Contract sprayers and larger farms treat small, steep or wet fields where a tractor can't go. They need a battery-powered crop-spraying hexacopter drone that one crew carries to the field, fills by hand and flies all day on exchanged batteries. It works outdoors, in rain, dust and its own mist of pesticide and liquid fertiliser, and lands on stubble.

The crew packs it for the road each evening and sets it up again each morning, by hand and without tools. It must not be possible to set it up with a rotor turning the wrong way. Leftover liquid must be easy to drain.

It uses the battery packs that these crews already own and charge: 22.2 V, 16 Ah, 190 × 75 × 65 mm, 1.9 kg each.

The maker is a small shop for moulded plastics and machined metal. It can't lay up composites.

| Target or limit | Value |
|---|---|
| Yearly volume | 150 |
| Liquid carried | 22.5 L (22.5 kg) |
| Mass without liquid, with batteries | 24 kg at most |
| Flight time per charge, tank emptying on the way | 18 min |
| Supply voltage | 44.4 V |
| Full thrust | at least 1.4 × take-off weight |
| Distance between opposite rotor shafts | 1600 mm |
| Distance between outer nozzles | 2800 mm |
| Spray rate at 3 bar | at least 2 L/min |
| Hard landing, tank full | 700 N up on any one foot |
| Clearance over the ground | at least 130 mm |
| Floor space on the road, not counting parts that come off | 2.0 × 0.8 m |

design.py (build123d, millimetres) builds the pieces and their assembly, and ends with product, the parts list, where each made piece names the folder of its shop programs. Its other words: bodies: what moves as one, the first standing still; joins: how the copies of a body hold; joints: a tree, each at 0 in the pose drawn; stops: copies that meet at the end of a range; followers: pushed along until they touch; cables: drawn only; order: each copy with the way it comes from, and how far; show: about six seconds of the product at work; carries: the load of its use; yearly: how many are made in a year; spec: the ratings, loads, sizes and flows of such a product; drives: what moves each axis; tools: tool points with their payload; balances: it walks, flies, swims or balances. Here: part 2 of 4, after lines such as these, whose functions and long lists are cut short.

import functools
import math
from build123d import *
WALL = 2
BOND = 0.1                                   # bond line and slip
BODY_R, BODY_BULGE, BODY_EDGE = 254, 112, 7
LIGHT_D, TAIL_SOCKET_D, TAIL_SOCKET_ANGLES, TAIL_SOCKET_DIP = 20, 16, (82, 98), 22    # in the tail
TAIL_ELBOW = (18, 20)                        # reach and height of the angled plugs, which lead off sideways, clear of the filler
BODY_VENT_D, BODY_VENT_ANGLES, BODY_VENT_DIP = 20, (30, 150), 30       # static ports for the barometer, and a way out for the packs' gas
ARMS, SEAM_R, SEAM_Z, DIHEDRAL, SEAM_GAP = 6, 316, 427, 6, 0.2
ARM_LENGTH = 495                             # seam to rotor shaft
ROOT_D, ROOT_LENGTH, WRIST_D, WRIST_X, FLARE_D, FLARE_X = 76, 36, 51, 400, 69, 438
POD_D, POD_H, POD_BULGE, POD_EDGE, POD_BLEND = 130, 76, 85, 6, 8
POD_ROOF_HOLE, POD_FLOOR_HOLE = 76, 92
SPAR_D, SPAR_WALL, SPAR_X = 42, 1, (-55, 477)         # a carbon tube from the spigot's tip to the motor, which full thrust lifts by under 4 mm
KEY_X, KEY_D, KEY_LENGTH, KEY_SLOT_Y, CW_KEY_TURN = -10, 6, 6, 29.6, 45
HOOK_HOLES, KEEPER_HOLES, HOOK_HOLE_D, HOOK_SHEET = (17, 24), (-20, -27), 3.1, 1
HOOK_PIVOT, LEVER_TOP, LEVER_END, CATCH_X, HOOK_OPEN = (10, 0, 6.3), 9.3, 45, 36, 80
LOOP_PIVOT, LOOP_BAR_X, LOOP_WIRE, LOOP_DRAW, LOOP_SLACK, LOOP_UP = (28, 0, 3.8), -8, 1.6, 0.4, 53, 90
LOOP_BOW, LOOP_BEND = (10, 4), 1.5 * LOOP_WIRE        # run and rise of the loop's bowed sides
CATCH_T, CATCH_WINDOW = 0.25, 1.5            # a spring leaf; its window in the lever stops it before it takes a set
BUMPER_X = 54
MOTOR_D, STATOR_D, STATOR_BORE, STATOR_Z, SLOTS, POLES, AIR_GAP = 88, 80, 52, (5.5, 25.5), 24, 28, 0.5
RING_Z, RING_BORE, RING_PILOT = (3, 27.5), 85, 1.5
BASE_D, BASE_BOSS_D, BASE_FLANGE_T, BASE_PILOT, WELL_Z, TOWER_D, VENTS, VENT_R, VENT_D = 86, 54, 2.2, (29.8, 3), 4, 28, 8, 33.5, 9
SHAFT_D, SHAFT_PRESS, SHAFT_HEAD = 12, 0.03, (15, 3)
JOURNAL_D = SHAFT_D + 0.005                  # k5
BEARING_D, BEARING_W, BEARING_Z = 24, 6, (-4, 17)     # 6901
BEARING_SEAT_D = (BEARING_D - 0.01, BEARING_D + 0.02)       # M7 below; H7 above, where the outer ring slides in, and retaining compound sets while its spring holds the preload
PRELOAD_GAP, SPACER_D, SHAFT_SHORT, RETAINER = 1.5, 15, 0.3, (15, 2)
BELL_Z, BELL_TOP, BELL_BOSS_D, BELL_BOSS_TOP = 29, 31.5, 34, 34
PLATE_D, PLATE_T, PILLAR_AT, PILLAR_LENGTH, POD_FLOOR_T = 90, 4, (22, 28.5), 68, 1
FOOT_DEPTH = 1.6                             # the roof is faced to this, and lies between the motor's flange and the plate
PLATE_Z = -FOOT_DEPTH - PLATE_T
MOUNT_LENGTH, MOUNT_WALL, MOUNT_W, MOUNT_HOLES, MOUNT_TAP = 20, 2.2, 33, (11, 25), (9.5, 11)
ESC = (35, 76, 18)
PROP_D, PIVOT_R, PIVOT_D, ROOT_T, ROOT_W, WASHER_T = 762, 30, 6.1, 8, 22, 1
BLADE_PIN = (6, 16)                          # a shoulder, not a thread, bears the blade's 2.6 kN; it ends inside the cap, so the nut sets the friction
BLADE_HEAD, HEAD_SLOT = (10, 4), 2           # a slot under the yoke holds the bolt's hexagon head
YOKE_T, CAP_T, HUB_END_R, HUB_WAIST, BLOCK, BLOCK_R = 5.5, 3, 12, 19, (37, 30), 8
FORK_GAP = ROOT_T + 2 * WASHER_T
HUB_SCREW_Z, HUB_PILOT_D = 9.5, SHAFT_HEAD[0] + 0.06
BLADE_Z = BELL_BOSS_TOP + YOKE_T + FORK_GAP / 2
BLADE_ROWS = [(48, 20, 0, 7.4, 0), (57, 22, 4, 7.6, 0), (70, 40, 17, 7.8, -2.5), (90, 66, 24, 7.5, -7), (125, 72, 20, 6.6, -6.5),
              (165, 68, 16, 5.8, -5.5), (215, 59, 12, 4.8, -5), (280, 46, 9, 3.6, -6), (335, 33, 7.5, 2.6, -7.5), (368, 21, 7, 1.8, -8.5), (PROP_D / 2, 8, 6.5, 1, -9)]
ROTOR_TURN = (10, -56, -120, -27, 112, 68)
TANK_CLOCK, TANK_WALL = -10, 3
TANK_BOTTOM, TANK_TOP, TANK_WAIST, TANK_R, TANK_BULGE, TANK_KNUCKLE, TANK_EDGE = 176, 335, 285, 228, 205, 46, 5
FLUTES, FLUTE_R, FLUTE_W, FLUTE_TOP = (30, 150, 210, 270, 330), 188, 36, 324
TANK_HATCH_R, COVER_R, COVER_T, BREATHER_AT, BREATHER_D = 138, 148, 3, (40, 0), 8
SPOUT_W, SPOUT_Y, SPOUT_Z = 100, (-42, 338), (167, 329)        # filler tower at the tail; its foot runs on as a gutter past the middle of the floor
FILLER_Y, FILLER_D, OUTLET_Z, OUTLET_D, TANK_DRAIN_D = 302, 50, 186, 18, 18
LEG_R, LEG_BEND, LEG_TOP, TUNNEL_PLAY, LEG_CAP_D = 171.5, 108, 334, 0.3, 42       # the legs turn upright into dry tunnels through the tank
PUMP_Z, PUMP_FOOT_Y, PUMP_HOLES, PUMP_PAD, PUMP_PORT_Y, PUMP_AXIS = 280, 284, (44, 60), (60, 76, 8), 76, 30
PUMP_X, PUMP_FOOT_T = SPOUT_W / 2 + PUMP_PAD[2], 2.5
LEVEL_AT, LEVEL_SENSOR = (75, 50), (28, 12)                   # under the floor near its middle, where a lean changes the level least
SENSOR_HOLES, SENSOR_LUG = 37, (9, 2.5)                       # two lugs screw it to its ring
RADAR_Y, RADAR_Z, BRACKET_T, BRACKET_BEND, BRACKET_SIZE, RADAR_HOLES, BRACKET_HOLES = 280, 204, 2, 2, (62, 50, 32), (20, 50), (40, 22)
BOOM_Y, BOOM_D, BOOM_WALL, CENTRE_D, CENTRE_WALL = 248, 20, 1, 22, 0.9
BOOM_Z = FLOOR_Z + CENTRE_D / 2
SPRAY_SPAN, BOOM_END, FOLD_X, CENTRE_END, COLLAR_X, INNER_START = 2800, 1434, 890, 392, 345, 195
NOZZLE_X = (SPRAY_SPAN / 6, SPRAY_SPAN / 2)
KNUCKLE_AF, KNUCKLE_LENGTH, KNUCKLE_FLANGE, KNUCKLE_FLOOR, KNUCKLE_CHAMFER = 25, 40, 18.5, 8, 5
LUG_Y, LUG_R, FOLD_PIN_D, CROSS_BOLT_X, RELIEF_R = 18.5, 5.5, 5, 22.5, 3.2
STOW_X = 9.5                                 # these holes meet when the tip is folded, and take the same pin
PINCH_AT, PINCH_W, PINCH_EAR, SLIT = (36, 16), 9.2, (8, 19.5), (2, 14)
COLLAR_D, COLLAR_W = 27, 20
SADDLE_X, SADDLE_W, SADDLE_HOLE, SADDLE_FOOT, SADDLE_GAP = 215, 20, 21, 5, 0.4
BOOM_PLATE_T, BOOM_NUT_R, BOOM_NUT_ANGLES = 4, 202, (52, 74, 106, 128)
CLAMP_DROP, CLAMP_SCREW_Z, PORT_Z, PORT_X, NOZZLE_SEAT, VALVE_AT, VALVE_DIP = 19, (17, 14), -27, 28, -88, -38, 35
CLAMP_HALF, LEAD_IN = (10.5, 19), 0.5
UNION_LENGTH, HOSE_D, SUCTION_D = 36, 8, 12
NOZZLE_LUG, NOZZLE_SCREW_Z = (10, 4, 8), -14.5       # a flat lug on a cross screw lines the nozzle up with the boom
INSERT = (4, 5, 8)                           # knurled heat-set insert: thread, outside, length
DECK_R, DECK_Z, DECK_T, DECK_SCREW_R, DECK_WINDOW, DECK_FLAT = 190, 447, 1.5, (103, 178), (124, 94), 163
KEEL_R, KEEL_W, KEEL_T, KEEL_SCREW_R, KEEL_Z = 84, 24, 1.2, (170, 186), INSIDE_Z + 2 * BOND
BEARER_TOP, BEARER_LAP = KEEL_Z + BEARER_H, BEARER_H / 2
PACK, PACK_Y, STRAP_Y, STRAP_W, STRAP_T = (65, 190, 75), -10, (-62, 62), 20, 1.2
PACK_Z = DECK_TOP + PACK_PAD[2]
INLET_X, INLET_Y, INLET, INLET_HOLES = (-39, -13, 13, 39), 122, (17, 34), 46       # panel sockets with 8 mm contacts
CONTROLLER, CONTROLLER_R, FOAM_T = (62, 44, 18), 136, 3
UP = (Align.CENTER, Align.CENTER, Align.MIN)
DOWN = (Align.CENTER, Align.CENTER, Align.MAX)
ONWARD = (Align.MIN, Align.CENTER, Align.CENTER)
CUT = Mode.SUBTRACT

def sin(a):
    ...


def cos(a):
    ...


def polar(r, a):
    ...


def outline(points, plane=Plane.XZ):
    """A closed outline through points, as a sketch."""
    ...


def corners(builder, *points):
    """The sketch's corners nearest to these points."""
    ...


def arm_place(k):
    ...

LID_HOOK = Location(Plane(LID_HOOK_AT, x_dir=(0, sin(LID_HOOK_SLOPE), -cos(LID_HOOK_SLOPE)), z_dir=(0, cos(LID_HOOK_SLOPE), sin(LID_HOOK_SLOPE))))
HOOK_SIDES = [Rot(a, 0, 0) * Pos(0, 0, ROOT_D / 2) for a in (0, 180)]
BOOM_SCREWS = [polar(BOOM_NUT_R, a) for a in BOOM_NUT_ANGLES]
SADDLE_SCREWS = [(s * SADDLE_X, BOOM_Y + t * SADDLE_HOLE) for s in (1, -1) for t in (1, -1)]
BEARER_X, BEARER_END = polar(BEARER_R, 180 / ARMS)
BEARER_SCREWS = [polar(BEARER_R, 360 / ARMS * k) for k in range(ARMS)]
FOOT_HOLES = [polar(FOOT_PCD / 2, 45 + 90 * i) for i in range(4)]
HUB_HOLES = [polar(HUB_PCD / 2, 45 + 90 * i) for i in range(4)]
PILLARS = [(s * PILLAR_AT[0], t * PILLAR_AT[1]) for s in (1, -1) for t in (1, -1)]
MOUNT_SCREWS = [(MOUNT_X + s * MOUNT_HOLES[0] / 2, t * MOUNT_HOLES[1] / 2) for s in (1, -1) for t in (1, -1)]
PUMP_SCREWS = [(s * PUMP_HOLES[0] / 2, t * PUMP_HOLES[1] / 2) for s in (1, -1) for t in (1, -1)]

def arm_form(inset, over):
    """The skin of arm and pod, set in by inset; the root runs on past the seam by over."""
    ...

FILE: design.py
# ---------------------------------------------------------------- hooks: x = 0 is the seam, z = 0 the skin
def make_hook_base():
    x, _, z = HOOK_PIVOT
    with BuildPart() as base:
        with BuildSketch(Plane.XZ):
            with Locations((x, z)):
                Circle(3)
                Rectangle(6, z, align=(Align.CENTER, Align.MAX))
        extrude(amount=5, both=True)
        with Locations((x, 0, HOOK_SHEET)):
            Box(8, 8, 10, align=UP, mode=CUT)
        with Locations((x - 4, 0, HOOK_SHEET / 2)):
            Box(CATCH_X - x + 4, 10, HOOK_SHEET, align=ONWARD)
        top = LEVER_TOP + 0.1       # the safety catch springs over the lever, and is pressed back to free it
        extrude(outline([(CATCH_X - CATCH_T, 0), (CATCH_X, 0), (CATCH_X, top), (CATCH_X + 0.7, top), (CATCH_X - 0.5, top + 2), (CATCH_X - CATCH_T, top)]), 2.5, both=True)
        with Locations(Pos(HOOK_PIVOT) * Rot(90, 0, 0)):
            Cylinder(1.25, 12.4)
        with Locations(*[(h, 0, 0) for h in HOOK_HOLES]):
            Cylinder(HOOK_HOLE_D / 2, 4, mode=CUT)
    return base.part


def make_hook_lever():
    """Shut, the loop's pull passes under the lever's pivot, 16 degrees past centre."""
    (x, _, z), (pin, _, low), web = HOOK_PIVOT, LOOP_PIVOT, LEVER_TOP - HOOK_SHEET
    with BuildPart() as lever:
        with BuildSketch(Plane.XZ.offset(5.2), Plane.XZ.offset(-6.2)):
            with BuildLine():
                Polyline((x, z - 3), (pin - 3, low - 2.4), (pin + 3, low - 2.4), (LEVER_END - 3, web), (LEVER_END - 3, LEVER_TOP), (x, LEVER_TOP), close=True)
            make_face()
            with Locations((x, z)):
                Circle(3)
                Circle(1.3, mode=CUT)
            with Locations((pin, low)):
                Circle(LOOP_WIRE / 2 + 0.05, mode=CUT)
        extrude(amount=1)
        with BuildSketch(Plane.XY.offset(web)):
            with Locations(((x + 2 + LEVER_END) / 2, 0)):
                RectangleRounded(LEVER_END - x - 2, 12.4, 1.5)
            with Locations((sum(HOOK_HOLES) / 2, 0)):
                SlotCenterToCenter(HOOK_HOLES[1] - HOOK_HOLES[0], 6.2, mode=CUT)
            with Locations((CATCH_X + 0.1 - CATCH_WINDOW / 2, 0)):
                Rectangle(CATCH_WINDOW, 6, mode=CUT)
        extrude(amount=HOOK_SHEET)
    return lever.part


def make_hook_loop():
    """Its bowed sides are the spring, 225 N/mm: 90 N shut, 170 N at dead centre."""
    (pin, _, z), (run, rise), y = LOOP_PIVOT, LOOP_BOW, 6.2 + LOOP_BEND
    side = [(pin, 4.2, z), (pin, y, z), (pin - run, y, z + rise), (LOOP_BAR_X + run, y, z + rise), (LOOP_BAR_X, y, z)]
    with BuildPart() as loop:
        with BuildLine():
            FilletPolyline(*side, *[(a, -b, c) for a, b, c in side[::-1]], radius=LOOP_BEND)
        with BuildSketch(Plane(side[0], z_dir=(0, 1, 0))):
            Circle(LOOP_WIRE / 2)
        sweep()
    return loop.part


def make_hook_keeper():
    """The loop's bar lies under a lip as deep as its wire."""
    r, z = LOOP_WIRE / 2, LOOP_PIVOT[2]
    seat, end = LOOP_BAR_X + r - LOOP_DRAW, KEEPER_HOLES[1] - 4
    with BuildPart() as keeper:
        extrude(outline([(end, 0), (seat + 3.5, 0), (seat + 3.5, 2), (seat + 1.2, z + r + 1.4), (seat - 2, z + r + 1.4), (seat - 2, z + r + 0.1), (seat, z + r + 0.1), (seat, z - r),
                         (KEEPER_HOLES[0] + 3.2, z - r), (KEEPER_HOLES[0] + 3.2, HOOK_SHEET), (end, HOOK_SHEET)]), 4, both=True)
        with Locations(*[(h, 0, 0) for h in KEEPER_HOLES]):
            Cylinder(HOOK_HOLE_D / 2, 4, mode=CUT)
    return keeper.part


def make_bumper():
    """A stick-on rubber stud under the right-hand arm, in the arm's frame."""
    with BuildPart() as bumper:
        with Locations((BUMPER_X, 0, 2 - ROOT_D / 2)):
            Cylinder(5, 8, align=DOWN)
        fillet(bumper.edges().sort_by(Axis.Z)[0], 2)
        add(arm_form(0, -SEAM_GAP), mode=CUT)
    return bumper.part


# ---------------------------------------------------------------- pod and motor
def make_motor_plate():
    with BuildPart() as plate:
        with BuildSketch():
            Circle(PLATE_D / 2)
            Circle(BASE_PILOT[0] / 2 + BOND, mode=CUT)
            with PolarLocations(VENT_R - 1, 3, -90, 270):
                SlotOverall(24, VENT_D + 1, rotation=90, mode=CUT)
            with Locations(*FOOT_HOLES):
                Circle(4.5 / 2, mode=CUT)
            with Locations(*PILLARS):
                Circle(3 / 2, mode=CUT)       # M3
        extrude(amount=PLATE_T)
        with Locations(*[(*p, PLATE_T) for p in MOUNT_SCREWS]):
            CounterSinkHole(4.5 / 2, 9 / 2, counter_sink_angle=90)
    return plate.part


MOUNT_TOP = POD_H / 2 + PLATE_Z


def make_motor_mount():
    """Screwed under the motor plate, and bonded on the spar's end; the origin is on the spar's axis."""
    r, fork = SPAR_D / 2 + BOND + MOUNT_WALL, MOUNT_W - MOUNT_HOLES[1]
    with BuildPart() as mount:
        with BuildSketch(Plane.YZ) as end:
            Rectangle(MOUNT_W, MOUNT_TOP, align=(Align.CENTER, Align.MIN))
            with Locations((0, r + 0.5)):
                RectangleRounded(MOUNT_W - 2 * fork, MOUNT_TOP, RELIEF_R, align=(Align.CENTER, Align.MIN), mode=CUT)
            Circle(r)
            fillet(corners(end, (MOUNT_W / 2, r / 2), (-MOUNT_W / 2, r / 2)), 6)
        extrude(amount=MOUNT_LENGTH / 2, both=True)
        add(tube_bore(SPAR_D + 2 * BOND, -MOUNT_LENGTH / 2, MOUNT_LENGTH / 2), mode=CUT)
        with Locations((0, 0, MOUNT_TOP)), GridLocations(*MOUNT_HOLES, 2, 2):
            Cylinder(4 / 2, MOUNT_TAP[0], align=DOWN, mode=CUT)       # M4
            Cylinder(3.3 / 2, MOUNT_TAP[1], align=DOWN, mode=CUT)
    return mount.part


def make_pod_floor():
    with BuildPart() as floor:
        with BuildSketch():
            Circle(POD_FLOOR_HOLE / 2 - 0.5)
            with Locations(*PILLARS):
                Circle(3.4 / 2, mode=CUT)
            with GridLocations(60, 0, 2, 1), GridLocations(6, 0, 3, 1):
                SlotOverall(30, 3, rotation=90, mode=CUT)       # cooling slots
        extrude(amount=POD_FLOOR_T)
    return floor.part


BASE_TOP = BEARING_Z[1] + BEARING_W
BASE_BORE, SEAT_D, WELL_D = 21, STATOR_BORE - 0.04, STATOR_BORE - 4
BASE_BOTTOM, SHOULDERS = -FOOT_DEPTH - BASE_PILOT[1], (BEARING_Z[0] + BEARING_W, BEARING_Z[1] - PRELOAD_GAP)
BASE_FOOT = [(BASE_PILOT[0] / 2 - 0.5, BASE_BOTTOM), (BASE_PILOT[0] / 2, BASE_BOTTOM + 0.5), (BASE_PILOT[0] / 2, -FOOT_DEPTH), (BASE_BOSS_D / 2, -FOOT_DEPTH), (BASE_BOSS_D / 2, 0), (BASE_D / 2, 0)]
BASE_SIDE = [(BASE_D / 2, BASE_FLANGE_T), (SEAT_D / 2 + 1.5, BASE_FLANGE_T), (SEAT_D / 2 + 1.5, STATOR_Z[0]), (SEAT_D / 2, STATOR_Z[0]), (SEAT_D / 2, BASE_TOP - 0.5), (SEAT_D / 2 - 0.5, BASE_TOP)]


def make_motor_base():
    low, high = (d / 2 for d in BEARING_SEAT_D)
    with BuildPart() as base:
        revolve(outline([*BASE_FOOT, *BASE_SIDE, (high + 0.4, BASE_TOP), (high, BASE_TOP - 0.4), (high, SHOULDERS[1]), (BASE_BORE / 2, SHOULDERS[1]),
                         (BASE_BORE / 2, SHOULDERS[0]), (low, SHOULDERS[0]), (low, BASE_BOTTOM + 0.4), (low + 0.4, BASE_BOTTOM)]), Axis.Z)
        with BuildSketch(Plane.XY.offset(WELL_Z)):
            Circle(WELL_D / 2)
            Circle(TOWER_D / 2, mode=CUT)
        extrude(amount=BASE_TOP, mode=CUT)
        with PolarLocations(VENT_R + 1, VENTS):
            Cylinder(VENT_D / 2, 2 * STATOR_Z[0], mode=CUT)       # air and the phase leads
        with Locations(*FOOT_HOLES):
            Cylinder(4 / 2, 2 * STATOR_Z[0], mode=CUT)       # M4
    return base.part


def make_motor_stator():
    low, high = STATOR_Z
    with BuildPart() as stator:
        with BuildSketch(Plane.XY.offset(low)):
            Circle(STATOR_D / 2)
            Circle(STATOR_D / 2 - 1.5, mode=CUT)
            with PolarLocations(STATOR_D / 2, SLOTS, 180 / SLOTS):
                Rectangle(6, 2, mode=CUT)
            with PolarLocations(33.5, SLOTS):
                Rectangle(11, 3.4)
            Circle(STATOR_BORE / 2 + 3)
            Circle(STATOR_BORE / 2, mode=CUT)
        extrude(amount=high - low)
        with Locations((0, 0, (low + high) / 2)), PolarLocations(33.7, SLOTS):
            Box(8.4, 7, high - low + 5)       # coils
    return stator.part


def make_magnet_ring():
    with BuildPart() as ring:
        with BuildSketch(Plane.XY.offset(RING_Z[0])):
            Circle(MOTOR_D / 2)
            Circle(RING_BORE / 2, mode=CUT)
        extrude(amount=RING_Z[1] - RING_Z[0])
        with Locations((0, 0, STATOR_Z[0])), PolarLocations(STATOR_D / 2 + AIR_GAP, POLES):
            Box(2.2, 7.4, STATOR_Z[1] - STATOR_Z[0], align=(Align.MIN, Align.CENTER, Align.MIN))
    return ring.part


BELL_SKIRT, BELL_RECESS_D = RING_Z[1] - RING_PILOT, STATOR_D + 1
BELL_UNDER = [(7.75, BASE_TOP), (7.75, BELL_SKIRT), (BELL_BOSS_D / 2, BELL_SKIRT), (BELL_BOSS_D / 2, BELL_Z), (BELL_RECESS_D / 2, BELL_Z),
              (BELL_RECESS_D / 2, BELL_SKIRT), (RING_BORE / 2 - 0.02, BELL_SKIRT), (RING_BORE / 2 - 0.02, RING_Z[1]), (MOTOR_D / 2, RING_Z[1])]
BELL_OVER = [(BELL_BOSS_D / 2, BELL_BOSS_TOP), (BELL_BOSS_D / 2, BELL_TOP), (MOTOR_D / 2 - 4, BELL_TOP), (MOTOR_D / 2, BELL_Z + 0.5)]
BELL_WINDOW_R, BELL_WINDOW_D, BELL_WINDOWS = 28.5, 15, 8
BELL_SLOT_R, BELL_SLOT_W, BELL_SLOT_Z, BELL_SLOT_CORNER = 37.5, 20, 28.3, 2.5


def make_motor_bell():
    with BuildPart() as bell:
        revolve(outline([(SHAFT_D / 2, BASE_TOP), *BELL_UNDER, *BELL_OVER[::-1], (SHAFT_D / 2 + 0.5, BELL_BOSS_TOP), (SHAFT_D / 2, BELL_BOSS_TOP - 0.5)]), Axis.Z)
        with Locations((0, 0, BELL_Z)):
            with PolarLocations(BELL_WINDOW_R, BELL_WINDOWS, 180 / BELL_WINDOWS):       # a spoke lies under each blade bolt
                Cylinder(BELL_WINDOW_D / 2, 10, mode=CUT)
            with Locations(*HUB_HOLES):
                Cylinder(3 / 2, 20, mode=CUT)       # M3
        with BuildSketch(Plane.XY.offset(BELL_SLOT_Z)):
            with PolarLocations(BELL_SLOT_R, BELL_WINDOWS, 180 / BELL_WINDOWS):       # cooling slots round the shoulder
                RectangleRounded(12, BELL_SLOT_W, BELL_SLOT_CORNER, align=(Align.MIN, Align.CENTER))
        extrude(amount=BELL_TOP, mode=CUT)
    return bell.part


SHAFT_END, SHAFT_THREAD = BEARING_Z[0] + SHAFT_SHORT, 12


def make_motor_shaft():
    r, press, top = JOURNAL_D / 2, (SHAFT_D + SHAFT_PRESS) / 2, BELL_BOSS_TOP + SHAFT_HEAD[1]
    with BuildPart() as shaft:
        revolve(outline([(2.5, SHAFT_END), (r - 0.5, SHAFT_END), (r, SHAFT_END + 0.5), (r, BASE_TOP + 0.5), (press, BASE_TOP + 1), (press, BELL_BOSS_TOP),
                         (SHAFT_HEAD[0] / 2, BELL_BOSS_TOP), (SHAFT_HEAD[0] / 2, top - 0.5), (SHAFT_HEAD[0] / 2 - 0.5, top), (2.1, top),
                         (2.1, SHAFT_END + SHAFT_THREAD), (2.5, SHAFT_END + SHAFT_THREAD)]), Axis.Z)       # M5
    return shaft.part


def make_shaft_retainer():
    """Clamps both inner rings and their spacer against the bell, and carries the rotor's thrust."""
    return washer(5.3, *RETAINER)


SPACER_BORE, SPACER_LENGTH = SHAFT_D + 0.1, BEARING_Z[1] - BEARING_Z[0] - BEARING_W


def make_bearing_spacer():
    return washer(SPACER_BORE, SPACER_D, SPACER_LENGTH)


def make_preload_spring():
    """A wave washer under the upper outer ring; it presses with 40 N, and is drawn a little into the ring."""
    r, t, rise = BEARING_D / 2 - 0.2, 0.3, PRELOAD_GAP + 0.2
    with BuildPart() as spring:
        with BuildSketch(Plane.XZ):
            with BuildLine():
                ThreePointArc((-r, 0), (0, rise - t), (r, 0))
                ThreePointArc((-r, t), (0, rise), (r, t))
                Line((-r, 0), (-r, t))
                Line((r, 0), (r, t))
            make_face()
        extrude(amount=r + 1, both=True)
        add(washer(BASE_BORE - 1, 2 * r - 0.1, 2 * rise), mode=Mode.INTERSECT)
    return spring.part


def make_bearing_inner_ring():
    return washer(SHAFT_D, 15.8, BEARING_W)


def make_bearing_outer_ring():
    with BuildPart() as ring:
        add(washer(16.4, BEARING_D, BEARING_W))
        chamfer([e for e in ring.edges().filter_by(GeomType.CIRCLE) if e.radius > BEARING_D / 2 - 1], 0.3)
    return ring.part


def make_pod_pillar():
    with BuildPart() as pillar:
        with BuildSketch():
            RegularPolygon(5.5 / 2, 6, major_radius=False)
        extrude(amount=-PILLAR_LENGTH)
        Cylinder(3 / 2, 5, align=UP)
        with Locations((0, 0, -PILLAR_LENGTH)):
            Cylinder(3 / 2, 8, align=UP, mode=CUT)
    return pillar.part


def make_speed_controller():
    with BuildPart() as esc:
        Box(*ESC, align=UP)
        fillet(esc.edges().filter_by(Axis.Z), 3)
        with Locations((0, 0, ESC[2])), GridLocations(5, 0, 6, 1):
            Box(2.5, ESC[1], 4, align=DOWN, mode=CUT)
    return esc.part


# ---------------------------------------------------------------- propeller
def hub_outline():
    with BuildSketch() as sketch:
        SlotCenterToCenter(2 * PIVOT_R, 2 * HUB_END_R)
        Circle(HUB_WAIST + 3)
        Rectangle(4 * PIVOT_R, 2 * HUB_WAIST - 4, mode=Mode.INTERSECT)
        fillet([v for v in sketch.vertices() if abs(abs(v.Y) - HUB_END_R) < 0.01 and abs(v.X) < PIVOT_R - 1], 8)
        with GridLocations(2 * PIVOT_R, 0, 2, 1):
            Circle(PIVOT_D / 2, mode=CUT)
    return sketch.sketch


def make_hub():
    with BuildPart() as hub:
        extrude(hub_outline(), YOKE_T)
        with BuildSketch(Plane.XY.offset(YOKE_T)):
            RectangleRounded(*BLOCK, BLOCK_R)
        extrude(amount=FORK_GAP)
        Cylinder(HUB_PILOT_D / 2, YOKE_T + FORK_GAP, align=UP, mode=CUT)
        with Locations((0, 0, YOKE_T + FORK_GAP)), Locations(*HUB_HOLES):
            CounterBoreHole(3.4 / 2, 6 / 2, YOKE_T + FORK_GAP - HUB_SCREW_Z)
        with BuildSketch():
            with GridLocations(2 * (PIVOT_R + 6), 0, 2, 1):
                SlotCenterToCenter(20, BLADE_HEAD[0] + 0.2)
        extrude(amount=HEAD_SLOT, mode=CUT)
    return hub.part


def make_hub_cap():
    with BuildPart() as cap:
        extrude(hub_outline(), CAP_T)
        with Locations(*HUB_HOLES):
            Cylinder(6.5 / 2, CAP_T, align=UP, mode=CUT)
    return cap.part


def blade(hand):
    """x runs out from the pivot; the leading edge is toward hand * y."""
    sections = []
    for r, chord, pitch, thick, z in BLADE_ROWS:
        foil = min(1, (r - BLADE_ROWS[0][0]) / 42)
        points = []
        for a in range(0, 360, 20):
            u = chord / 2 * cos(a)
            w = thick / 2 * sin(a) * (1 + 0.6 * foil * cos(a)) + 0.035 * foil * chord * sin(a) ** 2
            points.append((r - PIVOT_R, hand * (u * cos(pitch) - w * sin(pitch)), z + u * sin(pitch) + w * cos(pitch)))
        sections.append(Face(Wire([Edge.make_spline(points, periodic=True, parameters=list(range(len(points) + 1)))])))
    with BuildPart() as part:
        loft(sections)
        with BuildSketch():
            Circle(ROOT_W / 2)
            Rectangle(22, ROOT_W, align=(Align.MIN, Align.CENTER))
            Circle(PIVOT_D / 2, mode=CUT)
        extrude(amount=ROOT_T / 2, both=True)
    return part.part


def make_ccw_blade():
    return blade(1)


def make_cw_blade():
    return blade(-1)


# ---------------------------------------------------------------- boom
INNER_LENGTH, OUTER_LENGTH = FOLD_X - KNUCKLE_FLOOR - INNER_START, BOOM_END - FOLD_X - KNUCKLE_FLOOR
CENTRE_HOLES = (CENTRE_END - COLLAR_X, CENTRE_END + COLLAR_X)
INNER_HOLES = (COLLAR_X - INNER_START, FOLD_X - CROSS_BOLT_X - INNER_START)
OUTER_HOLES = (CROSS_BOLT_X - KNUCKLE_FLOOR,)
CROSS_HOLE_D = 4.2


def boom_tube(d, wall, length, holes):
    with BuildPart() as tube:
        with BuildSketch(Plane.YZ):
            Circle(d / 2)
            Circle(d / 2 - wall, mode=CUT)
        extrude(amount=length)
        for x in holes:
            with Locations(Pos(x, 0, 0) * Rot(90, 0, 0)):
                Cylinder(CROSS_HOLE_D / 2, 2 * d, mode=CUT)
    return tube.part


def tube_bore(d, start, end, blind=False):
    """The room for a tube along x, with a lead-in at each open end."""
    r = d / 2
    mouth = [(start, r)] if blind else [(start, r + LEAD_IN), (start + LEAD_IN, r)]
    with BuildPart() as bore:
        revolve(outline([(start, 0), *mouth, (end - LEAD_IN, r), (end, r + LEAD_IN), (end, 0)], Plane.XY), Axis.X)
    return bore.part


def make_boom_centre_tube():
    return boom_tube(CENTRE_D, CENTRE_WALL, 2 * CENTRE_END, CENTRE_HOLES)


def make_boom_inner_tube():
    return boom_tube(BOOM_D, BOOM_WALL, INNER_LENGTH, INNER_HOLES)


def make_boom_outer_tube():
    return boom_tube(BOOM_D, BOOM_WALL, OUTER_LENGTH, OUTER_HOLES)


def make_boom_collar():
    with BuildPart() as collar:
        with BuildSketch(Plane.YZ):
            Circle(COLLAR_D / 2)
            Rectangle(KNUCKLE_AF, COLLAR_D, mode=Mode.INTERSECT)
        extrude(amount=COLLAR_W / 2, both=True)
        add(tube_bore(CENTRE_D + 2 * BOND, -COLLAR_W / 2, COLLAR_W / 2), mode=CUT)
        with Locations(Rot(90, 0, 0)):
            Cylinder(CROSS_HOLE_D / 2, COLLAR_D, mode=CUT)
    return collar.part


KNUCKLE_BORE = BOOM_D + 0.05


def knuckle_blank():
    """Body, lugs and ear. x = 0 is the fold, the tube enters from +x."""
    half, heel = KNUCKLE_AF / 2, KNUCKLE_FLANGE - 4
    with BuildPart() as knuckle:
        with BuildSketch(Plane.XY.offset(-half)) as plan:
            with BuildLine():       # the heel's corner stops the fold at 180 degrees
                Polyline((0, 0), (0, LUG_Y + LUG_R), (heel - 2, 2 * LUG_Y - half), (heel, 2 * LUG_Y - half - 2), (heel, half), (KNUCKLE_FLANGE, half), (KNUCKLE_FLANGE, 0), close=True)
            make_face()
            fillet(corners(plan, (heel, half)), RELIEF_R)
            with Locations((0, LUG_Y)):
                Circle(LUG_R)
            with Locations((0, LUG_Y), (STOW_X, LUG_Y)):
                Circle(FOLD_PIN_D / 2, mode=CUT)
            mirror(about=Plane.XZ)
        extrude(amount=half - BOND / 2)
        Box(KNUCKLE_LENGTH, KNUCKLE_AF, KNUCKLE_AF, align=ONWARD)
        with Locations((PINCH_AT[0], 0, 0)):
            Box(PINCH_EAR[0], PINCH_W, PINCH_EAR[1], align=UP)
        with GridLocations(0, 2 * (half - 2.1), 1, 2):
            Cylinder(RELIEF_R, KNUCKLE_AF, mode=CUT)
    return knuckle.part

def make_boom_knuckle():
    """Half of a fold: two of them lap, one turned over."""
    with BuildPart() as knuckle:
        add(knuckle_blank())
        with BuildSketch(Plane.YZ.offset(KNUCKLE_FLANGE)):
            with PolarLocations((KNUCKLE_AF - KNUCKLE_CHAMFER) / math.sqrt(2), 4, 45):
                Rectangle(KNUCKLE_CHAMFER, 2 * KNUCKLE_CHAMFER, align=(Align.MIN, Align.CENTER))
        extrude(amount=KNUCKLE_LENGTH, mode=CUT)
        add(tube_bore(KNUCKLE_BORE, KNUCKLE_FLOOR, KNUCKLE_LENGTH, blind=True), mode=CUT)
        with BuildSketch():
            with Locations((KNUCKLE_LENGTH, 0)):
                SlotOverall(2 * SLIT[1], SLIT[0])
        extrude(amount=PINCH_EAR[1], mode=CUT)
        for x, z, d in ((CROSS_BOLT_X, 0, CROSS_HOLE_D), (*PINCH_AT, 3.2)):
            with Locations(Pos(x, 0, z) * Rot(90, 0, 0)):
                Cylinder(d / 2, KNUCKLE_AF, mode=CUT)
    return knuckle.part


def make_boom_saddle():
    """z = 0 is the tube's axis; the feet stay off the plate, so that the screws squeeze the tube."""
    r, sole = CENTRE_D / 2, SADDLE_GAP - CENTRE_D / 2
    with BuildPart() as saddle:
        with BuildSketch(Plane.YZ) as side:
            Circle(r + 2.5)
            Rectangle(2 * r + 5, r + 3, align=(Align.CENTER, Align.MAX))
            with Locations((0, sole)):
                Rectangle(2 * SADDLE_HOLE + 10, SADDLE_FOOT, align=(Align.CENTER, Align.MIN))
                Rectangle(100, 10, align=(Align.CENTER, Align.MAX), mode=CUT)
            fillet(corners(side, (r + 2.5, sole + SADDLE_FOOT), (-r - 2.5, sole + SADDLE_FOOT)), RELIEF_R)
            Circle(r, mode=CUT)
            Rectangle(2 * r, 2 * r, align=(Align.CENTER, Align.MAX), mode=CUT)
        extrude(amount=SADDLE_W / 2, both=True)
        with GridLocations(0, 2 * SADDLE_HOLE, 1, 2):
            Cylinder(4.5 / 2, 2 * CENTRE_D, mode=CUT)
    return saddle.part


def make_boom_plate():
    """Lies between body and tank, and reaches out to the two saddles."""
    inner, outer, first = LEG_R + LEG_CAP_D / 2 + 1, BOOM_NUT_R + 13, BOOM_NUT_ANGLES[0] - 4
    x, w, reach = SADDLE_X, SADDLE_W / 2 + 2, SADDLE_HOLE + 8
    with BuildPart() as plate:
        with BuildSketch() as sketch:
            with BuildLine():
                RadiusArc(polar(inner, first), (0, inner), -inner)
                Polyline(polar(inner, first), (x + w, BOOM_Y - reach), (x + w, BOOM_Y + reach), (x - w, BOOM_Y + reach), polar(outer, first + 19))
                RadiusArc(polar(outer, first + 19), (0, outer), -outer)
                Line((0, outer), (0, inner))
            make_face()
            fillet([v for v in sketch.vertices() if v.X > 1], 6)
            with BuildSketch(mode=CUT) as window:
                Polygon((134, 176), (198, 228), (198, 254), (114, 198), align=None)
                fillet(window.vertices(), 5)
            mirror(about=Plane.YZ)
            with Locations(*SADDLE_SCREWS):
                Circle(4 / 2, mode=CUT)       # M4
        extrude(amount=BOOM_PLATE_T)
        with Locations(*[Pos(*p, 0) * Rot(180, 0, 0) for p in BOOM_SCREWS]):
            CounterSinkHole(4.5 / 2, 9 / 2, counter_sink_angle=90)
    return plate.part


def nozzle_clamp(ring, half, screw_z):
    """Slits the ring, and seats its pinch screw."""
    with BuildPart() as clamp:
        add(ring)
        Cylinder(10, CLAMP_DROP, align=DOWN)
        with Locations((0, 0, -CLAMP_DROP)):
            Box(60, 60, 10, align=DOWN, mode=CUT)
        add(tube_bore(BOOM_D, -half, half), mode=CUT)
        Box(60, 1.5, 30, align=UP, mode=CUT)
        Box(NOZZLE_LUG[0] + 0.4, NOZZLE_LUG[1] + 0.1, CLAMP_DROP, align=DOWN, mode=CUT)
        for z in (screw_z, NOZZLE_SCREW_Z):
            with Locations(Pos(0, 0, z) * Rot(90, 0, 0)):
                Cylinder(3.4 / 2, 40, mode=CUT)
            with BuildSketch(Plane(Pos(0, -PINCH_W / 2, z) * Rot(90, 0, 0))):
                Circle(3.2)
            with BuildSketch(Plane(Pos(0, PINCH_W / 2, z) * Rot(-90, 0, 0))):
                RegularPolygon(5.9 / 2, 6, major_radius=False)       # holds the nut
            extrude(amount=20, mode=CUT)
    return clamp.part


def make_nozzle_clamp():
    with BuildPart() as ring:
        with BuildSketch(Plane.YZ):
            Circle(BOOM_D / 2 + 3)
            RectangleRounded(PINCH_W, 22, 1.5, align=(Align.CENTER, Align.MIN))
        extrude(amount=CLAMP_HALF[0], both=True)
    return nozzle_clamp(ring.part, CLAMP_HALF[0], CLAMP_SCREW_Z[0])


def make_end_clamp():
    half = CLAMP_HALF[1]
    with BuildPart() as ring:
        with BuildSketch():
            with BuildLine():
                ThreePointArc((-half, 12.5), (0, 19.5), (half, 12.5))
                Polyline((half, 12.5), (half, 0), (-half, 0), (-half, 12.5))
            make_face()
        revolve(axis=Axis.X)
    return nozzle_clamp(ring.part, half, CLAMP_SCREW_Z[1])


def make_boom_plug():
    with BuildPart() as plug:
        revolve(outline([(-9, 0), (-9, BOOM_D / 2 - BOOM_WALL + 0.05), (0, BOOM_D / 2 - BOOM_WALL + 0.05), (0, BOOM_D / 2), (3, BOOM_D / 2), (4, BOOM_D / 2 - 2), (4, 0)], Plane.XY), Axis.X)
    return plug.part


def make_fold_pin():
    # Two sprung balls under the lower lug keep it in until its button is pressed; they are left out
    r = FOLD_PIN_D / 2 - 0.03
    with BuildPart() as pin:
        revolve(outline([(0, 8), (4.5, 8), (4.5, 5), (3, 4), (3, 2), (4.5, 1), (4.5, 0), (r, 0), (r, -31), (r - 0.6, -32), (0, -32)]), Axis.Z)
    return pin.part


# ---------------------------------------------------------------- nozzles: the origin is on the boom's axis, +x outward
VALVE = Pos(0, 0, VALVE_AT) * Rot(0, 90 + VALVE_DIP, 0)


def make_nozzle_body():
    with BuildPart() as body:
        revolve(outline([(0, -CLAMP_DROP), (9.5, -CLAMP_DROP), (9.5, NOZZLE_SEAT + 10), (8, NOZZLE_SEAT + 10), (8, NOZZLE_SEAT), (0, NOZZLE_SEAT)]), Axis.Z)
        with Locations((0, 0, -CLAMP_DROP)):
            Box(*NOZZLE_LUG, align=UP)
        with Locations(Pos(0, 0, NOZZLE_SCREW_Z) * Rot(90, 0, 0)):
            Cylinder(3.1 / 2, NOZZLE_LUG[1], mode=CUT)
        with Locations(Pos(0, 0, PORT_Z) * Rot(0, 90, 0)):
            Cylinder(7, 2 * PORT_X)
        with Locations(VALVE):
            Cylinder(9, 38, align=UP)
            with Locations((0, 0, 27)):
                Cylinder(10, 11, align=UP)
        with Locations(Pos(0, 0, PORT_Z) * Rot(0, 90, 0)):
            Cylinder(3, 2 * PORT_X, mode=CUT)
        with Locations(*[Pos(s * PORT_X, 0, PORT_Z) * Rot(0, s * 90, 0) for s in (1, -1)]):
            Cylinder(5, 9, align=DOWN, mode=CUT)
        with Locations((0, 0, NOZZLE_SEAT)):
            Cylinder(2.5, PORT_Z - NOZZLE_SEAT, align=UP, mode=CUT)
            Cylinder(5.5, 26, align=UP, mode=CUT)
        with Locations(VALVE):
            Cylinder(2, 38, align=UP, mode=CUT)
    return body.part


def make_valve_cap():
    with BuildPart() as cap:
        revolve(outline([(10, 28), (14, 28), (16, 31), (16, 44), (13, 48), (8, 49), (8, 55), (0, 55), (0, 38), (10, 38)]), Axis.Z)
        with Locations((0, 0, 40)), PolarLocations(17, 10):
            Box(5, 4, 30, mode=CUT)
    return cap.part


def make_nozzle_filter():
    with BuildPart() as mesh:
        revolve(outline([(3.5, -1.5), (7, -1.5), (7, 0), (4.5, 0), (4.5, 22), (3.5, 22)]), Axis.Z)
    return mesh.part


def make_nozzle_tip():
    with BuildPart() as tip:
        revolve(outline([(2, -1.5), (7, -1.5), (7, -4), (5.5, -4), (5.5, -18), (4, -20), (0.5, -20), (0.5, -17), (2, -15)]), Axis.Z)
        with Locations((0, 0, -20)):
            Box(12, 1.2, 4, mode=CUT)       # the fan's slot
    return tip.part


def make_nozzle_cap():
    with BuildPart() as cap:
        revolve(outline([(8, 9), (12, 9), (13, 5), (13, -4), (8, -16), (5.6, -16), (5.6, -4), (8, -4)]), Axis.Z)
        for a in range(0, 360, 60):
            extrude(outline([(11, 8), (16, 5), (16, -2), (9, -15), (7.5, -15)], Plane.XZ.rotated((0, 0, a))), 1.2, both=True)
    return cap.part


def make_hose_union():
    with BuildPart() as union:
        revolve(outline([(2.5, -8), (5, -8), (5, 0), (7.5, 0), (7.5, 30), (6, 30), (6, UNION_LENGTH), (HOSE_D / 2, UNION_LENGTH), (HOSE_D / 2, 18), (2.5, 18)]), Axis.Z)
        with BuildSketch(Plane.XY.offset(4)):
            RegularPolygon(8.5, 6, major_radius=False)
            Circle(6, mode=CUT)
        extrude(amount=13)
    return union.part


def make_blank_plug():
    with BuildPart() as plug:
        revolve(outline([(0, -8), (5, -8), (5, 0), (9, 0), (9.5, 1), (9.5, 11), (6, 16), (0, 16)]), Axis.Z)
    return plug.part


# ---------------------------------------------------------------- pumps and tank fittings
def make_pump_pad():
    """Welded on the tower's side, so that no screw enters the tank."""
    with BuildPart() as pad:
        with BuildSketch():
            RectangleRounded(*PUMP_PAD[:2], 6)
            RectangleRounded(PUMP_PAD[0] - 30, PUMP_PAD[1] - 30, 6, mode=CUT)
            with Locations(*PUMP_SCREWS):
                Circle(INSERT[1] / 2, mode=CUT)
        extrude(amount=PUMP_PAD[2])
    return pad.part


def make_radar_pad():
    with BuildPart() as pad:
        with BuildSketch():
            RectangleRounded(BRACKET_HOLES[0] + 18, 18, 6)
            with GridLocations(BRACKET_HOLES[0], 0, 2, 1):
                Circle(INSERT[1] / 2, mode=CUT)
        extrude(amount=PUMP_PAD[2])
    return pad.part


SENSOR_RING = (LEVEL_SENSOR[0] + 0.4, LEVEL_SENSOR[0] + 10, PUMP_PAD[2])
SENSOR_SCREWS = [(s * SENSOR_HOLES / 2, 0) for s in (1, -1)]


def make_sensor_ring():
    bore, d, t = SENSOR_RING
    with BuildPart() as ring:
        with BuildSketch() as sketch:
            Circle(d / 2)
            with Locations(*SENSOR_SCREWS):
                Circle(SENSOR_LUG[0] / 2)
            fillet([v for v in sketch.vertices() if abs(v.Y) > 1], 3)
            Circle(bore / 2, mode=CUT)
            with Locations(*SENSOR_SCREWS):
                Circle(2.3 / 2, mode=CUT)
        extrude(amount=t)
    return ring.part


def make_level_sensor():
    with BuildPart() as sensor:
        Cylinder(LEVEL_SENSOR[0] / 2, LEVEL_SENSOR[1], align=UP)
        chamfer(sensor.edges().filter_by(GeomType.CIRCLE), 1)
        with BuildSketch(Plane.XY.offset(SENSOR_RING[2])):
            SlotCenterToCenter(SENSOR_HOLES, SENSOR_LUG[0])
            with Locations(*SENSOR_SCREWS):
                Circle(3.2 / 2, mode=CUT)
        extrude(amount=SENSOR_LUG[1])
    return sensor.part


PUMP_PORT_REACH = 46


def make_pump():
    """Foot on z = 0, shaft along x, head at +x; the inlet points to -z, the outlet to +z."""
    with BuildPart() as pump:
        with BuildSketch():
            RectangleRounded(PUMP_PAD[0] - 4, PUMP_PAD[1] - 2, 5)
            with Locations(*PUMP_SCREWS):
                Circle(4.5 / 2, mode=CUT)
        extrude(amount=PUMP_FOOT_T)
        Box(36, 26, 12, align=UP)
        with Locations(Pos(-40, 0, PUMP_AXIS) * Rot(0, 90, 0)):
            Cylinder(23, 82, align=UP)
        with BuildSketch(Plane.YZ.offset(42)):
            with Locations((0, PUMP_AXIS)):
                RectangleRounded(54, 54, 14)
        extrude(amount=PUMP_PORT_Y - 42 + 14)
        with BuildSketch(Plane.YZ.offset(PUMP_PORT_Y + 14)):
            with Locations((0, PUMP_AXIS)), GridLocations(38, 38, 2, 2):
                Circle(3.5)
        extrude(amount=3)
        with Locations((PUMP_PORT_Y, 0, PUMP_AXIS)):
            Cylinder(9.5, 2 * PUMP_PORT_REACH - 10)
            Cylinder(3, 2 * PUMP_PORT_REACH, mode=CUT)
            with Locations((0, 0, 5 - PUMP_PORT_REACH)):
                Cylinder(SUCTION_D / 2, 12, align=UP, mode=CUT)
            with Locations((0, 0, PUMP_PORT_REACH - 5)):
                Cylinder(HOSE_D / 2, 12, align=DOWN, mode=CUT)
    return pump.part


RISER_Y = PUMP_FOOT_Y + PUMP_PORT_Y
METER_Z = (OUTLET_Z + 18, PUMP_Z - 22)


def weld_spigot(d, bore):
    """The part of a spin-welded fitting that fills its hole; z = 0 is the tank's skin."""
    return [(bore / 2, -TANK_WALL), (d / 2, -TANK_WALL), (d / 2, 0), (d / 2 + 4, 0), (d / 2 + 4, 3)]


def make_tank_outlet():
    """A bulkhead union with a push-in socket on each side."""
    r, socket = OUTLET_D / 2, SUCTION_D / 2
    with BuildPart() as outlet:
        revolve(outline([(socket, -20), (r - 0.5, -20), (r - 0.5, -TANK_WALL), *weld_spigot(OUTLET_D, 0)[1:], (r, 3), (r, 6), (socket, 6), (socket, -4), (4, -4), (4, -10), (socket, -10)]), Axis.Z)
    return outlet.part


PICKUP_Y = (10, SPOUT_Y[1] - 10)


def make_pickup_tube():
    return washer(SUCTION_D - 3, SUCTION_D, PICKUP_Y[1] - PICKUP_Y[0])


def make_suction_foot():
    """Stands in the gutter at the middle of the floor, which stays wet whichever way the aircraft leans; the origin is on the tube's axis."""
    sole = SPOUT_Z[0] + TANK_WALL - OUTLET_Z
    with BuildPart() as foot:
        with Locations((0, 0, sole)):
            Cylinder(9, 9 - sole, align=UP)
        with Locations(Rot(-90, 0, 0)):
            Cylinder(8.5, PICKUP_Y[0] + 10, align=UP)
            Cylinder(4.5, PICKUP_Y[0] + 10, align=UP, mode=CUT)
            with Locations((0, 0, PICKUP_Y[0])):
                Cylinder(SUCTION_D / 2, 10, align=UP, mode=CUT)
        with Locations((0, 0, sole)):
            Cylinder(6, 5 - sole, align=UP, mode=CUT)
            with PolarLocations(0, 2, angular_range=180):
                Box(20, 7, 5.5, align=UP, mode=CUT)
    return foot.part


BOWL_THREAD, BOWL_Z = 24, (-12, -5)


def make_filter_head():
    """The origin is on its inlet's axis. The screen inside is left out."""
    top = METER_Z[0] - OUTLET_Z
    with BuildPart() as head:
        revolve(outline([(0, BOWL_Z[0]), (14, BOWL_Z[0]), (14, 10), (9, 12), (9, top), (0, top)]), Axis.Z)
        with Locations(Rot(90, 0, 0)):
            Cylinder(SUCTION_D / 2, RISER_Y - SPOUT_Y[1] + 4, align=UP)
            Cylinder(4, RISER_Y - SPOUT_Y[1] + 4, align=UP, mode=CUT)
        revolve(outline([(0, BOWL_Z[0]), (BOWL_THREAD / 2, BOWL_Z[0]), (BOWL_THREAD / 2, BOWL_Z[1]), (9, BOWL_Z[1]), (9, 5), (4, 5), (4, top - 10), (SUCTION_D / 2, top - 10), (SUCTION_D / 2, top), (0, top)]), Axis.Z, mode=CUT)
    return head.part


def make_filter_bowl():
    low, high = BOWL_Z
    with BuildPart() as bowl:
        revolve(outline([(0, low - 26), (11, low - 26), (14, low - 22), (14, low), (BOWL_THREAD / 2, low), (BOWL_THREAD / 2, high), (10, high), (10, low - 23), (0, low - 23)]), Axis.Z)
    return bowl.part


def make_drain_neck():
    with BuildPart() as neck:
        revolve(outline([*weld_spigot(TANK_DRAIN_D, 13), (10, 3), (10, 13), (6.5, 13)]), Axis.Z)
    return neck.part


def make_drain_cap():
    with BuildPart() as cap:
        revolve(outline([(10, 5), (14, 5), (14, 15), (13, 16), (0, 16), (0, 13), (10, 13)]), Axis.Z)
        with Locations((0, 0, 10)), PolarLocations(15, 10):
            Box(4, 3, 20, mode=CUT)
    return cap.part


def make_tank_breather():
    """Pushed into the cover; z = 0 is the cover's top."""
    r = BREATHER_D / 2 + 0.02
    with BuildPart() as vent:
        revolve(outline([(2, -5), (r - 0.5, -5), (r, -COVER_T), (r, 0), (r + 3, 0), (r + 3, 1.2), (1, 1.2), (1, 0), (2, 0)]), Axis.Z)
    return vent.part


def make_flow_meter():
    length = METER_Z[1] - METER_Z[0]
    with BuildPart() as meter:
        with Locations((0, 0, -10)):
            Cylinder(SUCTION_D / 2, length + 20, align=UP)
        Cylinder(9, length, align=UP)
        with Locations(Pos(0, 3, length / 2) * Rot(90, 0, 0)):
            Cylinder(17, 26)
        Cylinder(4, 3 * length, mode=CUT)
    return meter.part


TEE_REACH = 20


def make_suction_tee():
    with BuildPart() as tee:
        Cylinder(9.5, 2 * TEE_REACH, rotation=(0, 90, 0))
        Cylinder(9, PUMP_Z - METER_Z[1], align=DOWN)
        Cylinder(4.5, 2 * TEE_REACH, rotation=(0, 90, 0), mode=CUT)
        Cylinder(4, PUMP_Z - METER_Z[1], align=DOWN, mode=CUT)
        with Locations(*[Pos(s * TEE_REACH, 0, 0) * Rot(0, s * 90, 0) for s in (1, -1)], Pos(0, 0, METER_Z[1] - PUMP_Z) * Rot(180, 0, 0)):
            Cylinder(SUCTION_D / 2, 10, align=DOWN, mode=CUT)
    return tee.part


def make_suction_hose():
    return washer(SUCTION_D - 4, SUCTION_D, PUMP_X + PUMP_AXIS - PUMP_PORT_REACH + 17 - (TEE_REACH - 10))


def make_filler_neck():
    r = FILLER_D / 2
    with BuildPart() as neck:
        revolve(outline([*weld_spigot(FILLER_D, FILLER_D - 7), (r, 3), (r, 20), (r - 2, 20), (r - 2, 18.5), (r - 3.5, 18.5)]), Axis.Z)
    return neck.part


def make_filler_sieve():
    """A basket that hangs in the neck. The mesh in its windows is left out."""
    r = FILLER_D / 2 - 4
    with BuildPart() as sieve:
        revolve(outline([(0, -50), (r - 2, -50), (r, 18.5), (r + 1.8, 18.5), (r + 1.8, 20), (r - 1, 20), (r - 3, -49), (0, -49)]), Axis.Z)
        with Locations((0, 0, -25)), PolarLocations(r, 6):
            Box(12, 14, 40, mode=CUT)
    return sieve.part


def make_filler_cap():
    r = FILLER_D / 2
    with BuildPart() as cap:
        revolve(outline([(r, 6), (r + 5, 6), (r + 5, 21), (r + 3, 23), (5, 23), (5, 27), (0, 27), (0, 20), (r, 20)]), Axis.Z)
        with Locations((0, 0, 15)), PolarLocations(r + 5.5, 16):
            Box(4, 4, 30, mode=CUT)
    return cap.part


def make_radar_bracket():
    """The upright lies on y = 0, the shelf on z = 0."""
    width, shelf, upright = BRACKET_SIZE
    with BuildPart() as bracket:
        with BuildSketch(Plane.YZ) as side:
            with BuildLine():
                Polyline((0, 0), (shelf, 0), (shelf, BRACKET_T), (BRACKET_T, BRACKET_T), (BRACKET_T, upright), (0, upright), close=True)
            make_face()
            fillet(corners(side, (BRACKET_T, BRACKET_T)), BRACKET_BEND)
            fillet(corners(side, (0, 0)), BRACKET_BEND + BRACKET_T)
        extrude(amount=width / 2, both=True)
        with Locations(*RADAR_SCREWS):
            Cylinder(3.4 / 2, 3 * BRACKET_T, mode=CUT)
        with Locations(*BRACKET_SCREWS):
            Cylinder(4.5 / 2, 3 * BRACKET_T, mode=CUT)
    return bracket.part


RADAR_SCREWS = [(s * RADAR_HOLES[1] / 2, RADAR_HOLES[0] + 14) for s in (1, -1)]
BRACKET_SCREWS = [Pos(s * BRACKET_HOLES[0] / 2, 0, BRACKET_HOLES[1]) * Rot(-90, 0, 0) for s in (1, -1)]


def case(length, width, height, radius=4):
    """A cased module on z = 0."""
    with BuildPart() as part:
        with BuildSketch():
            RectangleRounded(length, width, radius)
        extrude(amount=height)
        chamfer(part.edges().group_by(Axis.Z)[-1], min(1, height / 3))
    return part.part


def make_radar():
    with BuildPart() as radar:
        with Locations(Pos(0, RADAR_SCREWS[0][1], 0) * Rot(180, 0, 0)):
            add(case(64, 52, 16, 6))
        with Locations(*RADAR_SCREWS):
            Cylinder(3 / 2, 6, align=DOWN, mode=CUT)
    return radar.part


# ---------------------------------------------------------------- batteries and modules
def make_battery():
    with BuildPart() as pack:
        Box(*PACK, align=UP)
        chamfer(pack.edges().filter_by(Axis.Y), 3)
    return pack.part


def make_battery_strap():
    """Round a pair of packs, their pad and the deck; z = 0 is the packs' underside."""
    under = PACK_Z - DECK_Z
    with BuildPart() as strap:
        with BuildSketch(Plane.XZ):
            with Locations((0, (PACK[2] - under) / 2)):
                RectangleRounded(2 * PACK[0] + 2 * STRAP_T, PACK[2] + under + 2 * STRAP_T, 2)
                Rectangle(2 * PACK[0] - 0.4, PACK[2] + under - 0.4, mode=CUT)       # drawn tight
        extrude(amount=STRAP_W / 2, both=True)
        with Locations((0, 0, PACK[2] + STRAP_T)):
            Box(30, STRAP_W + 6, 6, align=UP)       # cam buckle
    return strap.part


PLUG_NOSE = (INLET[0] - 3, INLET[1] - 3, 14)


def make_battery_inlet():
    """z = 0 is the deck's underside."""
    with BuildPart() as inlet:
        with BuildSketch():
            RectangleRounded(INLET[0] + 3, INLET_HOLES + 9, 4)
            with GridLocations(0, INLET_HOLES, 1, 2):
                Circle(3 / 2, mode=CUT)
        extrude(amount=-5)
        with BuildSketch(Plane.XY.offset(-12)):
            RectangleRounded(*INLET, 2.2)
        extrude(amount=12 + DECK_T + PLUG_NOSE[2])
        with Locations((0, 0, DECK_T)):
            Box(*PLUG_NOSE, align=UP, mode=CUT)
    return inlet.part


def make_battery_plug():
    with BuildPart() as plug:
        Box(PLUG_NOSE[0] + 0.04, PLUG_NOSE[1] + 0.04, PLUG_NOSE[2], align=UP)
        with Locations((0, 0, PLUG_NOSE[2])):
            add(case(*INLET, 20, 2))
    return plug.part


def make_flight_controller():
    with BuildPart() as unit:
        add(case(*CONTROLLER))
        with Locations((0, CONTROLLER[1] / 2, CONTROLLER[2] / 2)):
            Box(CONTROLLER[0] - 14, 4, 9, mode=CUT)       # ports
    return unit.part


def make_spray_controller():
    with BuildPart() as unit:
        add(case(48, 70, 22))
        with Locations((0, 0, 22)), GridLocations(5, 0, 8, 1):
            Box(2.5, 70, 4, align=DOWN, mode=CUT)
    return unit.part


def make_satellite_module():
    with BuildPart() as puck:
        Cylinder(24, 14, align=UP)
        fillet(puck.edges().sort_by(Axis.Z)[-1], 6)
    return puck.part


def make_status_light():
    with BuildPart() as light:
        revolve(outline([(0, -14), (LIGHT_D / 2 - BOND, -14), (LIGHT_D / 2 - BOND, 0), (13, 0), (13, 2), (10, 5), (0, 5)]), Axis.Z)
        with Locations((6, 0, 5)):
            Box(2.8, 7.6, 6, align=DOWN, mode=CUT)       # micro USB
    return light.part


def make_body_vent():
    """It looks down and aft, out of the rain. The mesh behind its slots is left out."""
    r = BODY_VENT_D / 2 - BOND
    with BuildPart() as vent:
        revolve(outline([(r - 1.5, -7), (r, -7), (r, 0), (r + 3, 0), (r + 3, 1.5), (r, 3), (0, 3), (0, 1.5), (r - 1.5, 1.5)]), Axis.Z)
        with GridLocations(4.5, 0, 3, 1):
            Box(2.5, 12, 8, mode=CUT)
    return vent.part


TAIL_NUT = (19, 3)       # across its flats, and high; its corners bear on the hollow wall
TAIL_NUT_Z = -WALL - (TAIL_NUT[0] / 2 / cos(30)) ** 2 / 2 / (BODY_BULGE - WALL)


def make_tail_socket():
    """The leads to the tank unplug here."""
    r = TAIL_SOCKET_D / 2
    with BuildPart() as socket:
        revolve(outline([(0, -12), (r - 1, -12), (r, -11), (r, 0), (r + 2.5, 0), (r + 2.5, 2), (r, 2), (r, 10), (0, 10)]), Axis.Z)
    return socket.part


def make_tail_nut():
    with BuildPart() as nut:
        with BuildSketch():
            RegularPolygon(TAIL_NUT[0] / 2, 6, major_radius=False)
            Circle(TAIL_SOCKET_D / 2, mode=CUT)
        extrude(amount=-TAIL_NUT[1])
    return nut.part


def make_tail_plug():
    """Its leads leave along +x."""
    r, (reach, high) = TAIL_SOCKET_D / 2, TAIL_ELBOW
    with BuildPart() as plug:
        revolve(outline([(r, 3), (r + 2, 3), (r + 2, 11), (r, 12), (0, 12), (0, 10), (r, 10)]), Axis.Z)
        with BuildLine():
            FilletPolyline((0, 0, 12), (0, 0, high), (reach, 0, high), radius=r - 1)
        with BuildSketch(Plane.XY.offset(12)):
            Circle(r - 2)
        sweep()
    return plug.part


# ---------------------------------------------------------------- standard parts
def washer(bore, d, t):
    with BuildPart() as ring:
        Cylinder(d / 2, t, align=UP)
        Cylinder(bore / 2, t, align=UP, mode=CUT)
    return ring.part


HEADS = {"ISO4762": {3: (5.5, 3), 4: (7, 4), 5: (8.5, 5), 6: (10, 6)}, "ISO7380": {3: (5.7, 1.65), 4: (7.6, 2.2), 5: (9.5, 2.75)}, "ISO10642": {4: (8.96, 2.48)}}


@functools.cache
def screw(standard, d, length):
    """z = 0 is the face that bears on the work, or the top of a countersunk head."""
    (head, high), r = HEADS[standard][d], d / 2
    key = {3: 2.5, 4: 3, 5: 4, 6: 5}[d] if standard == "ISO4762" else {3: 2, 4: 2.5, 5: 3, 6: 4}[d]
    top = {"ISO4762": [(r, 0), (head / 2, 0), (head / 2, 0.9 * high), (0.45 * head, high), (0, high)],
           "ISO7380": [(r, 0), (head / 2, 0), (head / 2, 0.2 * high), (0.42 * head, 0.65 * high), (0.26 * head, high), (0, high)],
           "ISO10642": [(r, -high), (head / 2, 0), (0, 0)]}[standard]
    with BuildPart() as part:
        revolve(outline([(0, -length), (r - 0.12 * d, -length), (r, 0.12 * d - length), *top]), Axis.Z)
        with BuildSketch(Plane.XY.offset(top[-1][1])):
            RegularPolygon(key / 2, 6, major_radius=False)
        extrude(amount=-0.55 * high, mode=CUT)
    return part.part


def tapping_screw(length):
    with BuildPart() as part:
        revolve(outline([(0, -length), (0.3, -length), (1.45, 2.3 - length), (1.45, 0), (2.75, 0), (2.75, 1.4), (1.8, 2.4), (0, 2.4)]), Axis.Z)
        with Locations((0, 0, 2.4)), PolarLocations(0, 2, angular_range=180):
            Box(2.8, 0.6, 2.4, mode=CUT)
    return part.part


@functools.cache
def lock_nut(d):
    flats, hexagon, high = {3: (5.5, 2.4, 4), 4: (7, 3.2, 5), 5: (8, 4.7, 6.2)}[d]
    with BuildPart() as nut:
        with BuildSketch():
            RegularPolygon(flats / 2, 6, major_radius=False)
        extrude(amount=hexagon)
        with Locations((0, 0, hexagon)):
            Cone(0.47 * flats, 0.4 * flats, high - hexagon, align=UP)
        Cylinder(d / 2, high, align=UP, mode=CUT)
    return nut.part


def bonding_nut(d, pilot, flange, boss, high):
    """Its pilot stands in the floor's hole."""
    with BuildPart() as nut:
        revolve(outline([(d / 2, 0.2 - WALL), (pilot / 2, 0.2 - WALL), (pilot / 2, 0), (flange / 2, 0), (flange / 2, 1.2), (boss / 2, 1.2), (boss / 2, high), (d / 2, high)]), Axis.Z)
    return nut.part


def heat_set_insert(d, outside, length):
    with BuildPart() as insert:
        Cylinder(outside / 2, length, align=DOWN)
        Cylinder(d / 2, length, align=DOWN, mode=CUT)
    return insert.part


def shoulder_screw(d, length, thread_d, thread_length):
    """With a low head; z = 0 is the head's underside."""
    r, t, head, end = d / 2 - 0.01, thread_d / 2, d / 2 + 2, -length - thread_length
    with BuildPart() as part:
        revolve(outline([(0, end), (t - 0.5, end), (t, end + 0.5), (t, -length), (r - 0.2, -length), (r, 0.2 - length), (r, 0), (head, 0), (head, 2), (head - 0.5, 2.5), (0, 2.5)]), Axis.Z)
        with BuildSketch(Plane.XY.offset(2.5)):
            RegularPolygon(3 / 2, 6, major_radius=False)
        extrude(amount=-2, mode=CUT)
    return part.part


def make_blade_bolt():
    """A shoulder screw with a hexagon head; z = 0 is the head's underside."""
    with BuildPart() as bolt:
        add(shoulder_screw(*BLADE_PIN, 5, 8))
        with BuildSketch():
            RegularPolygon(BLADE_HEAD[0] / 2, 6, major_radius=False)
        extrude(amount=BLADE_HEAD[1])
    return bolt.part


def make_key_pin():
    with BuildPart() as pin:
        Cylinder(KEY_D / 2, KEY_LENGTH, align=UP)
        chamfer(pin.edges().filter_by(GeomType.CIRCLE), 0.4)
    return pin.part


def make_o_ring():
    with BuildPart() as ring:
        Torus((61 + 1.5) / 2, 1.5 / 2)
    return ring.part


# ---------------------------------------------------------------- places
ARM = [arm_place(k) for k in range(ARMS)]
KEYED = [a * Rot(180 * (k % 2), 0, 0) for k, a in enumerate(ARM)]       # turned over for the clockwise arms
KEY = [a * Rot(CW_KEY_TURN * (k % 2), 0, 0) for k, a in enumerate(KEYED)]       # y points to the key pin; its further turn keeps an arm out of the other hand's sockets, either way up
POD = [a * Pos(ARM_LENGTH, 0, POD_H / 2) for a in ARM]
ROTOR = [p * Rot(0, 0, turn) for p, turn in zip(POD, ROTOR_TURN)]
HUB = [r * Pos(0, 0, BELL_BOSS_TOP) for r in ROTOR]
BLADE = [r * Rot(0, 0, a) * Pos(PIVOT_R, 0, BLADE_Z) for r in ROTOR for a in (0, 180)]
HOOK = [a * side for a in ARM for side in HOOK_SIDES] + [LID_HOOK]
TANK = Rot(0, 0, TANK_CLOCK)
BEARER = [Rot(0, 0, a) * Pos(BEARER_X, 0, KEEL_Z) for a in FLUTES[1:] + FLUTES[:1]]       # from the tail round the nose, each lapped onto the one before
BEARER_SPACER = [Pos(*BEARER_SCREWS[2], KEEL_Z), Pos(*BEARER_SCREWS[1], KEEL_Z + BEARER_LAP)]       # they fill the two open laps at the tail
PUMP = [TANK * Location(Plane((s * PUMP_X, PUMP_FOOT_Y, PUMP_Z), x_dir=(0, 1, 0), z_dir=(s, 0, 0))) for s in (1, -1)]
RADAR = TANK * Pos(-PUMP_X, RADAR_Y, RADAR_Z) * Rot(0, 0, 90)
LEVEL = TANK * Pos(*LEVEL_AT, TANK_BOTTOM) * Rot(180, 0, 0) * Rot(0, 0, 45)
DRAIN = TANK * Pos(0, FILLER_Y, SPOUT_Z[0]) * Rot(180, 0, 0)
FILTER = TANK * Pos(0, RISER_Y, OUTLET_Z)
FILLER = TANK * Pos(0, FILLER_Y, SPOUT_Z[1])
BOOM = [Pos(0, BOOM_Y, BOOM_Z) * Rot(0, 0, a) for a in (0, 180)]       # right and left half
KNUCKLE = [b * Pos(FOLD_X, 0, 0) * Rot(0, a, 0) for b in BOOM for a in (180, 0)]       # inner, outer
NOZZLE = [b * Pos(x, 0, 0) for b in BOOM for x in NOZZLE_X]
FOLD = [Pos(s * FOLD_X, BOOM_Y + LUG_Y, BOOM_Z) for s in (1, -1)]
FOLD_PIN = [Pos(s * FOLD_X, BOOM_Y - LUG_Y, BOOM_Z + KNUCKLE_AF / 2) for s in (1, -1)]
FLIP, FRONT, BACK = Rot(180, 0, 0), Rot(90, 0, 0), Rot(-90, 0, 0)
SIDE_TURN = [Rot(0, 0, 180), Rot()]       # keeps the screw heads of both halves aft, where they pass each other when a tip is folded
CROSS_BOLT = [p * SIDE_TURN[i // 2] for i, p in enumerate(k * Pos(CROSS_BOLT_X, 0, 0) for k in KNUCKLE)] + [Pos(s * COLLAR_X, BOOM_Y, BOOM_Z) for s in (1, -1)]
PINCH = [k * Pos(PINCH_AT[0], 0, PINCH_AT[1]) for k in KNUCKLE] + [n * Pos(0, 0, CLAMP_SCREW_Z[i % 2]) for i, n in enumerate(NOZZLE)]
NOZZLE_SCREW = [n * Pos(0, 0, NOZZLE_SCREW_Z) for n in NOZZLE]
